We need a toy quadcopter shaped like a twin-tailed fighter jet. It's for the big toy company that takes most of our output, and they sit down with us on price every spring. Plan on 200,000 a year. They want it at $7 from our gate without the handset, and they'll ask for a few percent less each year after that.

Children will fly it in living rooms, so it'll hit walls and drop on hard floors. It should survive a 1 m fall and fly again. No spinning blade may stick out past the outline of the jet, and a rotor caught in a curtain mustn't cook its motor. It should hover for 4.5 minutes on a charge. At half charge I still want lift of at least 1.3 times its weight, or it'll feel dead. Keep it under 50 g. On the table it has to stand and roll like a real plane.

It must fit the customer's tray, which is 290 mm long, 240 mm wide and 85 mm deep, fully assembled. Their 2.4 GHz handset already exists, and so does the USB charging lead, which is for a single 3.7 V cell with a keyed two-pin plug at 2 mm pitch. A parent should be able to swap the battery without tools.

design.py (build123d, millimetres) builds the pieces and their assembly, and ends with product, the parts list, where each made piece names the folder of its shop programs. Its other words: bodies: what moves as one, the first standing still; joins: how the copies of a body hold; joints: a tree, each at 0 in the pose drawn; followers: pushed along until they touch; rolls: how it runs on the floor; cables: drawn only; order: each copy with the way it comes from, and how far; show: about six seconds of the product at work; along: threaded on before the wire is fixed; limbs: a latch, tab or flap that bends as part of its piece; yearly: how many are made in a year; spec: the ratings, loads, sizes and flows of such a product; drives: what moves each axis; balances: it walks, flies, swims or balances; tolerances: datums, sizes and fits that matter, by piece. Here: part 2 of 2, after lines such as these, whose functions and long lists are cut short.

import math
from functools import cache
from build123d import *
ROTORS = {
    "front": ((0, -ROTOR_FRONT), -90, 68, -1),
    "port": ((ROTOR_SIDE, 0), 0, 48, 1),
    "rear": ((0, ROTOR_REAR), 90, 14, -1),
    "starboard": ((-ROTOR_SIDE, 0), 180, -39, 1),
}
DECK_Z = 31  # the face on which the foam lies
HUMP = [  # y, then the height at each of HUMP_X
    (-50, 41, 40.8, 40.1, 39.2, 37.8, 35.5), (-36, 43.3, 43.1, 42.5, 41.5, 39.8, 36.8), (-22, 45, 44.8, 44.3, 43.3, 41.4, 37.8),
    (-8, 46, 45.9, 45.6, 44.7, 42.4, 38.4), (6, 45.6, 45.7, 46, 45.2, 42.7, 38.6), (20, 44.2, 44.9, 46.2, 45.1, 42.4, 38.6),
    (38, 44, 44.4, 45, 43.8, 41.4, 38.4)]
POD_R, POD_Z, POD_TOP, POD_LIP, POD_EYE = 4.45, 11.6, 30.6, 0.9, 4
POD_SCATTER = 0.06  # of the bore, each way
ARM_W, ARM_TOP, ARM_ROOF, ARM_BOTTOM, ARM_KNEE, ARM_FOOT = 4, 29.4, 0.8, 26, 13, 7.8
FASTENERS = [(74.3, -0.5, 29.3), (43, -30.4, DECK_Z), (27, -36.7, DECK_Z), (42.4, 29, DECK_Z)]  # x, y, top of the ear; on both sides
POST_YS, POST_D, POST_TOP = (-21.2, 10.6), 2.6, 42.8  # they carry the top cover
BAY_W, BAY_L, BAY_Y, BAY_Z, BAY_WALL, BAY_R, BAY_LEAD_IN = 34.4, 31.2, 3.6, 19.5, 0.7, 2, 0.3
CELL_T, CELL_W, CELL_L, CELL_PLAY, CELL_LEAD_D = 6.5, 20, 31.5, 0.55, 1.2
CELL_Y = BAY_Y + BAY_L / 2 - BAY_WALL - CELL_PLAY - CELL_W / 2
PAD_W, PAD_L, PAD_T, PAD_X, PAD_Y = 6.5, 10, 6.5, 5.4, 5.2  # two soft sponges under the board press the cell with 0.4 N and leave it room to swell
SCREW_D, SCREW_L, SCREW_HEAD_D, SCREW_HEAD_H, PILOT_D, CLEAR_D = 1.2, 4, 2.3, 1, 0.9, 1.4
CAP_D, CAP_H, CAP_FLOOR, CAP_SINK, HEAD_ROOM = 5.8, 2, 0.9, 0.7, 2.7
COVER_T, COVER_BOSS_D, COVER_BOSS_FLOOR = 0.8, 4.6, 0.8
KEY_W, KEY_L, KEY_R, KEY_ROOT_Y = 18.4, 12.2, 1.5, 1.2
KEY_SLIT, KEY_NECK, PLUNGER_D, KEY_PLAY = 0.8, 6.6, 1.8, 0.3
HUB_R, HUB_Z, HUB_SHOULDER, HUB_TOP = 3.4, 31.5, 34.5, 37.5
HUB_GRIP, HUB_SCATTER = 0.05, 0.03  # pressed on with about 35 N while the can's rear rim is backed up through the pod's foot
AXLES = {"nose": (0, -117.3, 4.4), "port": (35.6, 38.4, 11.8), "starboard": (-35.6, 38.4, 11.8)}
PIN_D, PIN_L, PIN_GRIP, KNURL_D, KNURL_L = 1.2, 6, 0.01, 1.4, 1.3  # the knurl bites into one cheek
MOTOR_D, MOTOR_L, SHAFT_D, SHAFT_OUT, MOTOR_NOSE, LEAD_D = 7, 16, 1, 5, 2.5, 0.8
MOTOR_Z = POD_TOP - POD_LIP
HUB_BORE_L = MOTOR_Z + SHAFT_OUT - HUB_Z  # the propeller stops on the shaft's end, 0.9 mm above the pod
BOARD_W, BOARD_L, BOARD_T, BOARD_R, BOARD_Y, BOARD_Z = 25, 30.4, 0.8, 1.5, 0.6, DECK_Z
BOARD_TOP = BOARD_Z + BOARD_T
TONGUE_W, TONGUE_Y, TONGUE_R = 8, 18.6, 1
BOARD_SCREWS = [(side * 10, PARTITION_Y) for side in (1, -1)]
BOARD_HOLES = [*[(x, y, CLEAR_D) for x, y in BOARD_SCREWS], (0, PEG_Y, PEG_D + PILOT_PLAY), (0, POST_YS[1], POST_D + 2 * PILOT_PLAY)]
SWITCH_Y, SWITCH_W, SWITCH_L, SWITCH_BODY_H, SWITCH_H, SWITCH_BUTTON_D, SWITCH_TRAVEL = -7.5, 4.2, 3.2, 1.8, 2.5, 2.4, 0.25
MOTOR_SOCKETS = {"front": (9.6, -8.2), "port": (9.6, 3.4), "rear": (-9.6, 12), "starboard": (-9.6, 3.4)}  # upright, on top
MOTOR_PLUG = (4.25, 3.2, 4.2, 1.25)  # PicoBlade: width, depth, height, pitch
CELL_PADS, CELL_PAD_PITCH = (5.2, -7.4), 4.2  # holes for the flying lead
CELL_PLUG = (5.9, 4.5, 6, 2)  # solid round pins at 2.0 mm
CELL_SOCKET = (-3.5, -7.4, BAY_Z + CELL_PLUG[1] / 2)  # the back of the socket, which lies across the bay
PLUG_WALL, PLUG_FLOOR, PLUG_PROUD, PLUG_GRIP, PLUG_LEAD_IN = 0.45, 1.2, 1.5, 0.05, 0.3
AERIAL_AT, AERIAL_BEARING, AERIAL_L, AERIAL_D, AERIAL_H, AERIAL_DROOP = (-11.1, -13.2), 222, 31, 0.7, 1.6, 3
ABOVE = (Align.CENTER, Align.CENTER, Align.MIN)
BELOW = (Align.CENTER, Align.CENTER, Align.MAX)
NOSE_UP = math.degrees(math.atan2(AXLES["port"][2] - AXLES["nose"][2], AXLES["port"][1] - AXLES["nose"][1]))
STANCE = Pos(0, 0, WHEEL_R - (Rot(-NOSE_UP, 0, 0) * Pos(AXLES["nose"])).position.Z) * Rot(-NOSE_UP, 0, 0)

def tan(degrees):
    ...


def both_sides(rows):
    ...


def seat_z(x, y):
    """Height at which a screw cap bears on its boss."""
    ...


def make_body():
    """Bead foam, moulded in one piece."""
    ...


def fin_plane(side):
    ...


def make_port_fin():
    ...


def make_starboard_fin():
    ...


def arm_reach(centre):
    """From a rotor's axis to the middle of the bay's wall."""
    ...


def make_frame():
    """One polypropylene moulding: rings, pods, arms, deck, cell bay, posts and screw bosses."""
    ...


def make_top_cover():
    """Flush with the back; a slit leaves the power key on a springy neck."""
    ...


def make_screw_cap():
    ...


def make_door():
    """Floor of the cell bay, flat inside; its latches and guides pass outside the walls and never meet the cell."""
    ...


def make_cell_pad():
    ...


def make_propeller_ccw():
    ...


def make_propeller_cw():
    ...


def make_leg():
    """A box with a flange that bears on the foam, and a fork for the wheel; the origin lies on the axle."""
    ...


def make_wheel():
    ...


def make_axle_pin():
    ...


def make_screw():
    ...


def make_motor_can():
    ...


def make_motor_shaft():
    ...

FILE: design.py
def make_flight_board():
    with BuildPart() as board:
        with BuildSketch():
            RectangleRounded(BOARD_W, BOARD_L, BOARD_R)
            Rectangle(TONGUE_W, TONGUE_Y - BOARD_Y, align=(Align.CENTER, Align.MIN))
            fillet([corner for corner in vertices() if abs(abs(corner.X) - TONGUE_W / 2) < 0.01], TONGUE_R)
            for x, y, d in BOARD_HOLES:
                with Locations((x, y - BOARD_Y)):
                    Circle(d / 2, mode=Mode.SUBTRACT)
        extrude(amount=BOARD_T)
    return board.part


def make_switch_body():
    with BuildPart() as body:
        Box(SWITCH_W, SWITCH_L, SWITCH_BODY_H, align=ABOVE)
        with GridLocations(SWITCH_W + 0.2, 2.15, 2, 2):
            Box(0.2, 0.55, 0.6, align=ABOVE)  # terminals
        with Locations((0, 0, SWITCH_BODY_H)):
            Cylinder(SWITCH_BUTTON_D / 2 + 0.1, 1.3, align=BELOW, mode=Mode.SUBTRACT)
    return body.part


def make_switch_button():
    with BuildPart() as button:
        with Locations((0, 0, SWITCH_H)):
            Cylinder(SWITCH_BUTTON_D / 2, SWITCH_H - SWITCH_BODY_H + 0.8, align=BELOW)
        chamfer(button.edges().group_by(Axis.Z)[-1], 0.15)
    return button.part


def plug(width, depth, height, pitch, lead_in=PLUG_LEAD_IN):
    """A two-pole plug with its key, as it sits in a socket that hangs under z = 0."""
    with BuildPart() as housing:
        with Locations((0, 0, -PLUG_FLOOR)):
            Box(width - 2 * PLUG_WALL, depth - 2 * PLUG_WALL, height - PLUG_FLOOR, align=BELOW)
            if lead_in:
                chamfer(housing.edges().group_by(Axis.Z)[-1], lead_in)
        with Locations((0, depth / 2 - PLUG_WALL, -PLUG_FLOOR - lead_in)):
            Box(pitch, 2 * PLUG_WALL, height - PLUG_FLOOR - lead_in, align=BELOW)  # key
        with Locations((0, 0, -height)):
            Box(width, depth, PLUG_PROUD, align=BELOW)
    return housing.part


def socket(width, depth, height, pitch):
    with BuildPart() as housing:
        Box(width, depth, height, align=BELOW)
        add(plug(width - PLUG_GRIP, depth - PLUG_GRIP, height, pitch, 0), mode=Mode.SUBTRACT)
    return housing.part


def motor_pin(name, pole):
    """Where a motor socket's plus (1) or switched minus (-1) pin stands: plus is the forward one on all four."""
    x, y = MOTOR_SOCKETS[name]
    return x, y - pole * MOTOR_PLUG[3] / 2


def make_motor_socket():
    return socket(*MOTOR_PLUG)


def make_motor_plug():
    return plug(*MOTOR_PLUG)


def make_cell_socket():
    return socket(*CELL_PLUG)


def make_cell_plug():
    return plug(*CELL_PLUG)


def make_aerial():
    """A quarter wave at 2.4 GHz: it leaves the board's corner along +x, clear of all copper."""
    run = AERIAL_L - AERIAL_H - BOARD_T
    with BuildPart() as aerial:
        with BuildLine(Plane.XZ):
            FilletPolyline((0, 0), (0, AERIAL_H), (run, AERIAL_H - run * tan(AERIAL_DROOP)), radius=1.2)
        with BuildSketch():
            Circle(AERIAL_D / 2)
        sweep()
    return aerial.part


def make_cell():
    with BuildPart() as cell:
        Box(CELL_W, CELL_L, CELL_T, align=ABOVE)
        fillet(cell.edges().filter_by(Axis.Y), 0.3 * CELL_T)
        with Locations((0, -CELL_L / 2, CELL_T)):
            Box(CELL_W, 9, 1.2, align=BELOW, mode=Mode.SUBTRACT)  # the protection board lies lower, under tape
    return cell.part


def place(x, y, z, turn=0):
    return STANCE * Pos(x, y, z) * Rot(0, 0, turn)


def at(x, y, z):
    """A point of the airframe, as it stands."""
    return [round(v, 3) for v in (STANCE * Pos(x, y, z)).position]


def way(x, y, z):
    """A direction of the airframe, as it stands."""
    return [round(v, 5) for v in Vector(x, y, z).normalized().rotate(Axis.X, -NOSE_UP)]


if __name__ == "__main__":
    can, shaft, screw, cap = make_motor_can(), make_motor_shaft(), make_screw(), make_screw_cap()
    leg, wheel, pin = make_leg(), make_wheel(), make_axle_pin()
    motor_socket, motor_plug, clockwise, anticlockwise = make_motor_socket(), make_motor_plug(), make_propeller_cw(), make_propeller_ccw()
    pad = make_cell_pad()
    assembly = Compound(children=[
        STANCE * make_frame(),  # Frame-1
        STANCE * make_body(),  # Body-1
        STANCE * fin_plane(1).location * make_port_fin(),  # Port fin-1
        STANCE * fin_plane(-1).location * make_starboard_fin(),  # Starboard fin-1
        STANCE * make_top_cover(),  # Top cover-1
        *[place(x, y, seat_z(x, y)) * cap for x, y, _ in both_sides(FASTENERS)],  # Screw cap
        *[place(x, y, seat_z(x, y) + CAP_FLOOR) * screw for x, y, _ in both_sides(FASTENERS)],  # Screw
        *[place(0, y, POST_TOP + COVER_BOSS_FLOOR) * screw for y in POST_YS],  # Screw
        *[place(x, y, BOARD_TOP) * screw for x, y in BOARD_SCREWS],  # Screw
        *[place(*centre, MOTOR_Z, bearing) * can for centre, bearing, _, hand in ROTORS.values() if hand < 0],  # Motor can
        *[place(*centre, MOTOR_Z) * shaft for centre, _, _, hand in ROTORS.values() if hand < 0],  # Motor shaft
        *[place(*centre, MOTOR_Z, bearing) * can for centre, bearing, _, hand in ROTORS.values() if hand > 0],  # Motor can CCW
        *[place(*centre, MOTOR_Z) * shaft for centre, _, _, hand in ROTORS.values() if hand > 0],  # Motor shaft CCW
        *[place(*centre, HUB_Z, angle) * clockwise for centre, _, angle, hand in ROTORS.values() if hand < 0],  # Propeller CW
        *[place(*centre, HUB_Z, angle) * anticlockwise for centre, _, angle, hand in ROTORS.values() if hand > 0],  # Propeller CCW
        *[place(*axle) * leg for axle in AXLES.values()],  # Leg
        *[place(*axle) * Rot(0, 90, 0) * wheel for axle in AXLES.values()],  # Wheel
        *[place(x - PIN_L / 2, y, z) * Rot(0, 90, 0) * pin for x, y, z in AXLES.values()],  # Axle pin
        place(0, BOARD_Y, BOARD_Z) * make_flight_board(),  # Flight board-1
        place(0, SWITCH_Y, BOARD_TOP) * make_switch_body(),  # Switch body-1
        place(0, SWITCH_Y, BOARD_TOP) * make_switch_button(),  # Switch button-1
        place(*AERIAL_AT, BOARD_TOP, AERIAL_BEARING) * make_aerial(),  # Aerial-1
        *[place(*xy, BOARD_TOP, 90) * Rot(180, 0, 0) * motor_socket for xy in MOTOR_SOCKETS.values()],  # Motor socket
        *[place(*xy, BOARD_TOP, 90) * Rot(180, 0, 0) * motor_plug for xy in MOTOR_SOCKETS.values()],  # Motor plug
        place(*CELL_SOCKET, -90) * Rot(90, 0, 0) * make_cell_socket(),  # Cell socket-1
        place(*CELL_SOCKET, -90) * Rot(90, 0, 0) * make_cell_plug(),  # Cell plug-1
        place(0, CELL_Y, BAY_Z, 90) * make_cell(),  # Cell-1
        *[place(side * PAD_X, PAD_Y, BOARD_Z - PAD_T) * pad for side in (1, -1)],  # Cell pad
        place(0, BAY_Y, BAY_Z) * make_door(),  # Door-1
    ])

MOTOR = "coreless motor 7 x 16, shaft 1, 3.7 V, 55000 rpm, 0.9 ohm"
MOTOR_CW, MOTOR_CCW = f"{MOTOR}, clockwise, red and blue leads", f"{MOTOR}, anticlockwise, white and black leads"
SWITCH = "tactile switch PTS810, 4.2 x 3.2 x 2.5, surface mount, 1.6 N"
UP, DOWN = way(0, 0, 1), way(0, 0, -1)
PROPELLERS = {"front": "Propeller CW-1", "port": "Propeller CCW-1", "rear": "Propeller CW-2", "starboard": "Propeller CCW-2"}
MOTORS = {name: [f"Motor {part}{copy}" for part in ("can", "shaft")] for name, copy in zip(ROTORS, ("-1", " CCW-1", "-2", " CCW-2"))}
FOAM, BLACK = "#23211f plastic", "#17181b plastic"
KEY_Z = HUMP[3][1] - COVER_T / 2
KEY_SWING = round(math.degrees((KEY_PLAY + SWITCH_TRAVEL) / (KEY_ROOT_Y - SWITCH_Y + PLUNGER_D / 2)), 1)


def copies(name, count, first=1):
    return [f"{name}-{k}" for k in range(first, first + count)]


def motor_lead(name, pole, finish):
    """From the brush cap, round the pod's foot, along the arm's channel into the bay, up beside the board and over into the plug."""
    centre, bearing, _, _ = ROTORS[name]
    out, reach, run_z, bend = Vector(1, 0, 0).rotate(Axis.Z, bearing), arm_reach(centre), ARM_BOTTOM + 1.3, 3 * LEAD_D
    x, y = motor_pin(name, pole)
    side, plug_z = math.copysign(1, x), BOARD_TOP + MOTOR_PLUG[2] + PLUG_PROUD
    across = (Vector(0, -pole, 0) if centre[0] else Vector(-pole * side * out.Y, 0, 0)) * LEAD_D / 2

    def along(inboard, z, rise, forward=1):
        return ["airframe", at(*(Vector(*centre, z) - out * inboard + across)), way(*(Vector(0, 0, rise) - out * forward))]

    if centre[0]:
        in_bay = [["airframe", at(x + side * (2 * bend - 0.3), (y + across.Y) / 2, DECK_Z - 0.5), way(0, 0.5, 1)]]
    else:
        in_bay = [["airframe", at(side * u, y + aft, run_z), way(side, 0, 0)] for u, aft in ((4.5, 0.7), (abs(x) + bend - 1, 0))]
        in_bay += [["airframe", at(x + side * 2 * bend, y, DECK_Z), UP]]
    return {"d": LEAD_D, "finish": finish, "through": [
        along(1.2, MOTOR_Z - MOTOR_L + 0.4, -1, 0), along(3.7, POD_Z, 0), along(6.2, MOTOR_Z - MOTOR_L + 0.6, 1, 0), along(6.3, 19.5, 1, 0.05),
        along(9, 25.2, 1, 1), along(ARM_KNEE + 1, run_z, 0), along(reach - 0.4, run_z, 0), *in_bay,
        ["airframe", at(x + side * 2 * bend, y, plug_z), UP], ["airframe", at(x + side * bend, y, plug_z + bend), way(-side, 0, 0)], ["airframe", at(x, y, plug_z), DOWN]]}


def cell_lead(pole, finish):
    """From the side of the protection board, past the partition's end, into the plug, which comes out with the cell."""
    x, y, z = CELL_SOCKET
    back, across = x + CELL_PLUG[2] + PLUG_PROUD, pole * CELL_PLUG[3] / 2
    return {"d": CELL_LEAD_D, "finish": finish, "through": [
        ["airframe", at(CELL_L / 2 - 2.5 - across, CELL_Y - CELL_W / 2, z), way(0, -1, 0)],
        ["airframe", at(back + 4, y + across, z), way(-1, 0, 0)], ["airframe", at(back, y + across, z), way(-1, 0, 0)]]}


def flying_lead(pole, finish):
    """From the board along the top of the bay, round a loop that lets the socket come out, and into the socket."""
    x, y, z = CELL_SOCKET
    hole, lane, bend = CELL_PADS[1] + pole * CELL_PAD_PITCH / 2, y + pole * CELL_PLUG[3] / 2, 3 * CELL_LEAD_D
    return {"d": CELL_LEAD_D, "finish": finish, "through": [
        ["airframe", at(CELL_PADS[0], hole, BOARD_Z), DOWN], ["airframe", at(CELL_PADS[0] - bend, lane, z + bend), way(-1, 0, 0)],
        ["airframe", at(x - 8, lane, z + 2 * bend), way(-1, 0, 0)], ["airframe", at(x - 8 - bend, lane, z + bend), DOWN],
        ["airframe", at(x - 8, lane, z), way(1, 0, 0)], ["airframe", at(x, lane, z), way(1, 0, 0)]]}


product = {
    "name": "Foam fighter-jet quadcopter",
    "yearly": 200000,
    "pieces": {
        "Frame": {"folder": "frame", "material": "PP", "finish": BLACK},
        "Body": {"folder": "body", "material": "foam", "finish": FOAM},
        "Port fin": {"folder": "port_fin", "material": "foam", "finish": FOAM},
        "Starboard fin": {"folder": "starboard_fin", "material": "foam", "finish": FOAM},
        "Top cover": {"folder": "top_cover", "material": "PP", "finish": "#333336 plastic"},
        "Screw cap": {"folder": "screw_cap", "material": "PP", "finish": BLACK},
        "Propeller CW": {"folder": "propeller_cw", "material": "PP", "finish": "#2e3134 plastic"},
        "Propeller CCW": {"folder": "propeller_ccw", "material": "PP", "finish": "#2e3134 plastic"},
        "Leg": {"folder": "leg", "material": "PA6", "finish": BLACK},
        "Wheel": {"folder": "wheel", "material": "PP", "finish": BLACK},
        "Door": {"folder": "door", "material": "PP", "finish": BLACK},
        "Flight board": {"folder": "flight_board", "material": "FR4", "finish": "green"},
        "Screw": {"bought": f"TAPPING {SCREW_D}x{SCREW_L}", "finish": "blackened steel"},
        "Axle pin": {"bought": f"toy axle {PIN_D} x {PIN_L}, knurled at one end", "material": "steel, nickel plated", "finish": "nickel", "grams": 0.055},
        "Motor can": {"bought": MOTOR_CW, "material": "steel, nickel plated", "finish": "nickel", "grams": 2.5},
        "Motor shaft": {"bought": MOTOR_CW, "material": "stainless steel", "finish": "steel", "grams": 0.15},
        "Motor can CCW": {"bought": MOTOR_CCW, "material": "steel, nickel plated", "finish": "nickel", "grams": 2.5},
        "Motor shaft CCW": {"bought": MOTOR_CCW, "material": "stainless steel", "finish": "steel", "grams": 0.15},
        "Switch body": {"bought": SWITCH, "material": "pa6", "finish": "black plastic", "grams": 0.06},
        "Switch button": {"bought": SWITCH, "material": "pom", "finish": "grey plastic", "grams": 0.01},
        "Cell pad": {"bought": f"foam pad, self-adhesive, soft open-cell polyurethane, {PAD_W} x {PAD_L} x {PAD_T}, 4 kPa at 40%",
                     "material": "foam", "finish": "dark grey foam", "grams": 0.015},
        "Aerial": {"bought": "aerial wire, 31 mm, 2.4 GHz", "material": "copper wire in pvc", "finish": "white plastic", "grams": 0.03},
        "Motor socket": {"bought": "PicoBlade header 53047, 2 pins, 1.25 mm, 2 A", "material": "pa6", "finish": "white plastic", "grams": 0.06},
        "Motor plug": {"bought": "PicoBlade plug 51021, 2 pins, 1.25 mm, 2 A", "material": "pa6", "finish": "white plastic", "grams": 0.04},
        "Cell socket": {"bought": "keyed battery socket on a lead, 2 solid pins, 2.0 mm, 9 A", "material": "pa6", "finish": "white plastic", "grams": 0.15},
        "Cell plug": {"bought": "keyed battery plug, 2 pins, 2.0 mm, 9 A", "material": "pa6", "finish": "white plastic", "grams": 0.12},
        "Cell": {"bought": "lithium polymer pouch cell 652030, 3.7 V, 300 mAh, 25 C, with protection board and thermistor",
                 "material": "foil pouch, lithium polymer", "finish": "silver foil", "grams": 7.7},
    },
    "bodies": {
        "airframe": ["Frame-1"],
        **{f"{name} rotor": [MOTORS[name][1], PROPELLERS[name]] for name in ROTORS},
        **{f"{name} wheel": [f"Wheel-{k}"] for k, name in enumerate(AXLES, 1)},
        "button": ["Switch button-1"],
    },
    # The cell and its mated connector lie shut in the bay, the cell under its pads.
    "joins": [
        *[[can, "Frame-1", "press"] for can, _ in MOTORS.values()],
        *[[PROPELLERS[name], shaft, "press"] for name, (_, shaft) in MOTORS.items()],
        *[[f"Axle pin-{k}", f"Leg-{k}", "press"] for k in (1, 2, 3)],
        *[[part, "Body-1", "glue"] for part in ["Port fin-1", "Starboard fin-1", *copies("Leg", 3)]],
        *[[part, "Flight board-1", "solder"] for part in ["Switch body-1", "Aerial-1", *copies("Motor socket", 4)]],
        *[[f"Motor plug-{k}", f"Motor socket-{k}", "press"] for k in (1, 2, 3, 4)],
        ["Cell plug-1", "Cell socket-1", "press"],
        *[[pad, "Flight board-1", "glue"] for pad in copies("Cell pad", 2)],
        ["Door-1", "Frame-1", "snap"],
    ],
    "joints": [
        *[{"name": f"{name} rotor", "type": "hinge", "on": "airframe", "moves": f"{name} rotor", "at": at(*centre, MOTOR_Z), "axis": UP}
          for name, (centre, *_) in ROTORS.items()],
        *[{"name": f"{name} wheel", "type": "hinge", "on": "airframe", "moves": f"{name} wheel", "at": at(*axle), "axis": [1, 0, 0]}
          for name, axle in AXLES.items()],
        {"name": "button", "type": "slide", "on": "airframe", "moves": "button", "at": at(0, SWITCH_Y, BOARD_TOP + SWITCH_H), "axis": DOWN, "range": [0, SWITCH_TRAVEL]},
    ],
    "limbs": [{"name": "power key", "of": "Top cover-1",
               "box": [[-KEY_W / 2 - 0.05, KEY_ROOT_Y - KEY_L - 0.05, BOARD_TOP + SWITCH_H], [KEY_W / 2 + 0.05, KEY_ROOT_Y + 0.05, KEY_Z + 2]],
               "at": at(0, KEY_ROOT_Y, KEY_Z), "axis": [1, 0, 0], "range": [0, KEY_SWING]}],
    "followers": [{"joint": "button", "between": ["Switch button-1", "power key"], "toward": -1}],
    # Direct drive. Hover takes 19,500 rpm, 0.64 mN m and 1.1 A a rotor at 73% pulse width, so a charge lasts about five minutes.
    # A full cell gives 25,500 rpm, 1.1 mN m and 1.8 A, and 69 g of thrust in all; a half full one 60 g, a nearly empty one 54 g.
    "drives": [{"joint": f"{name} rotor", "by": motor, "rated": 0.0008, "peak": 0.0025, "speed": 162000} for name, motor in MOTORS.items()],
    "balances": True,
    "rolls": {"along": [0, -1, 0], "wheels": [[f"{name} wheel", f"Wheel-{k}"] for k, name in enumerate(AXLES, 1)]},
    # VBAT: the protected cell, 3.7 V, 3.3 A in hover and 7.2 A at full throttle; two leads to its plug, two from the socket to J5.
    # +3V0: regulator U5 on the board, 70 mA, for controller U1, radio U2, inertial sensor U3, barometer U4 and lamps D7 and D8, all on the board.
    # Front, port, rear and starboard motor: MOSFETs Q1 to Q4 (5 A), sockets J1 to J4 (2 A), two leads each, 1.8 A at most in flight.
    # The red or white lead is plus and goes to VBAT at every socket; front and rear then turn clockwise, port and starboard anticlockwise.
    # U1 reads each motor's current on its own shunt, R21 to R24, in every pulse. The peak of 3.9 A stands for 1 ms at most: U1 then shortens
    # the pulses to hold 1.85 A a motor, 7.4 A in all. It also reads the cell's volts, on R8 and R9, and cuts all gates when a motor takes
    # that current for 0.2 s with pulse width times volts under 3 V, which is a blocked rotor, cold or hot, at any charge.
    # The power key presses SW1, which carries under 0.1 mA and starts U5; U1 then holds it on, and drops it at the next press.
    "cables": [
        *[motor_lead(name, pole, finish) for name, (*_, hand) in ROTORS.items()
          for pole, finish in zip((1, -1), ("red pvc", "blue pvc") if hand < 0 else ("white pvc", "black pvc"))],
        *[lead(pole, finish) for lead in (cell_lead, flying_lead) for pole, finish in ((1, "red silicone"), (-1, "black silicone"))],
    ],
    "order": [
        {"put": ["Frame-1"]},
        *[{"put": motor, "from": DOWN, "travel": 28} for motor in MOTORS.values()],
        {"group": "board", "steps": [
            {"put": ["Flight board-1"]},
            {"put": ["Switch body-1", "Switch button-1"], "from": UP, "travel": 10},
            {"put": ["Aerial-1"], "from": UP, "travel": 10},
            {"put": copies("Motor socket", 4), "from": UP, "travel": 10},
            {"put": copies("Cell pad", 2), "from": DOWN, "travel": 10}]},
        {"put": ["@board"], "from": UP, "travel": 25},
        {"put": copies("Screw", 2, 11), "from": UP, "travel": 20},
        {"put": copies("Motor plug", 4), "from": UP, "travel": 15},
        {"put": ["Body-1"], "from": UP, "travel": 30},
        {"put": copies("Screw cap", 8), "from": UP, "travel": 25},
        {"put": copies("Screw", 8), "from": UP, "travel": 25},
        {"put": ["Top cover-1"], "from": UP, "travel": 25},
        {"put": copies("Screw", 2, 9), "from": UP, "travel": 25},
        *[step for k, name in enumerate(AXLES, 1) for step in (
            {"group": f"{name} gear", "steps": [
                {"put": [f"Leg-{k}"]},
                {"put": [f"Wheel-{k}"], "from": DOWN, "travel": 15},
                {"put": [f"Axle pin-{k}"], "from": [1, 0, 0], "travel": 12}]},
            {"put": [f"@{name} gear"], "from": DOWN, "travel": 25})],
        {"put": ["Port fin-1", "Starboard fin-1"], "from": UP, "travel": 20},
        {"put": list(PROPELLERS.values()), "from": UP, "travel": 25},
        {"group": "cell connector", "steps": [{"put": ["Cell socket-1"]}, {"put": ["Cell plug-1"], "from": [1, 0, 0], "travel": 8}]},
        {"put": ["@cell connector"], "from": DOWN, "travel": 20},
        {"put": ["Cell-1"], "from": DOWN, "travel": 20},
        {"put": ["Door-1"], "from": DOWN, "travel": 20},
    ],
    "show": [
        {"move": {"power key": KEY_SWING}, "seconds": 0.4},
        {"move": {"power key": 0}, "seconds": 0.3},
        {"move": {f"{name} rotor": hand * 720 for name, (*_, hand) in ROTORS.items()}, "seconds": 1.5},
        {"move": {"roll": 150, **{f"{name} rotor": hand * 5400 for name, (*_, hand) in ROTORS.items()}}, "seconds": 4, "steady": True},
    ],
    "tolerances": {
        "Frame": {"features": [{"at": [*centre, round(MOTOR_Z - depth, 1)], "size": [-POD_SCATTER, POD_SCATTER]}  # each pod's bore and bead
                               for centre, *_ in ROTORS.values() for depth in (MOTOR_L - 3, MOTOR_L - 0.6)]},
        **{f"Propeller {hand}": {"features": [{"at": [0, 0, HUB_BORE_L / 2], "d": SHAFT_D - HUB_GRIP, "size": [-HUB_SCATTER, HUB_SCATTER]}]} for hand in ("CW", "CCW")},
    },
    "spec": {"grams": 41, "size": [210, 260, 73], "volts": 3.7, "watts": 12, "run_hours": 0.075},
}
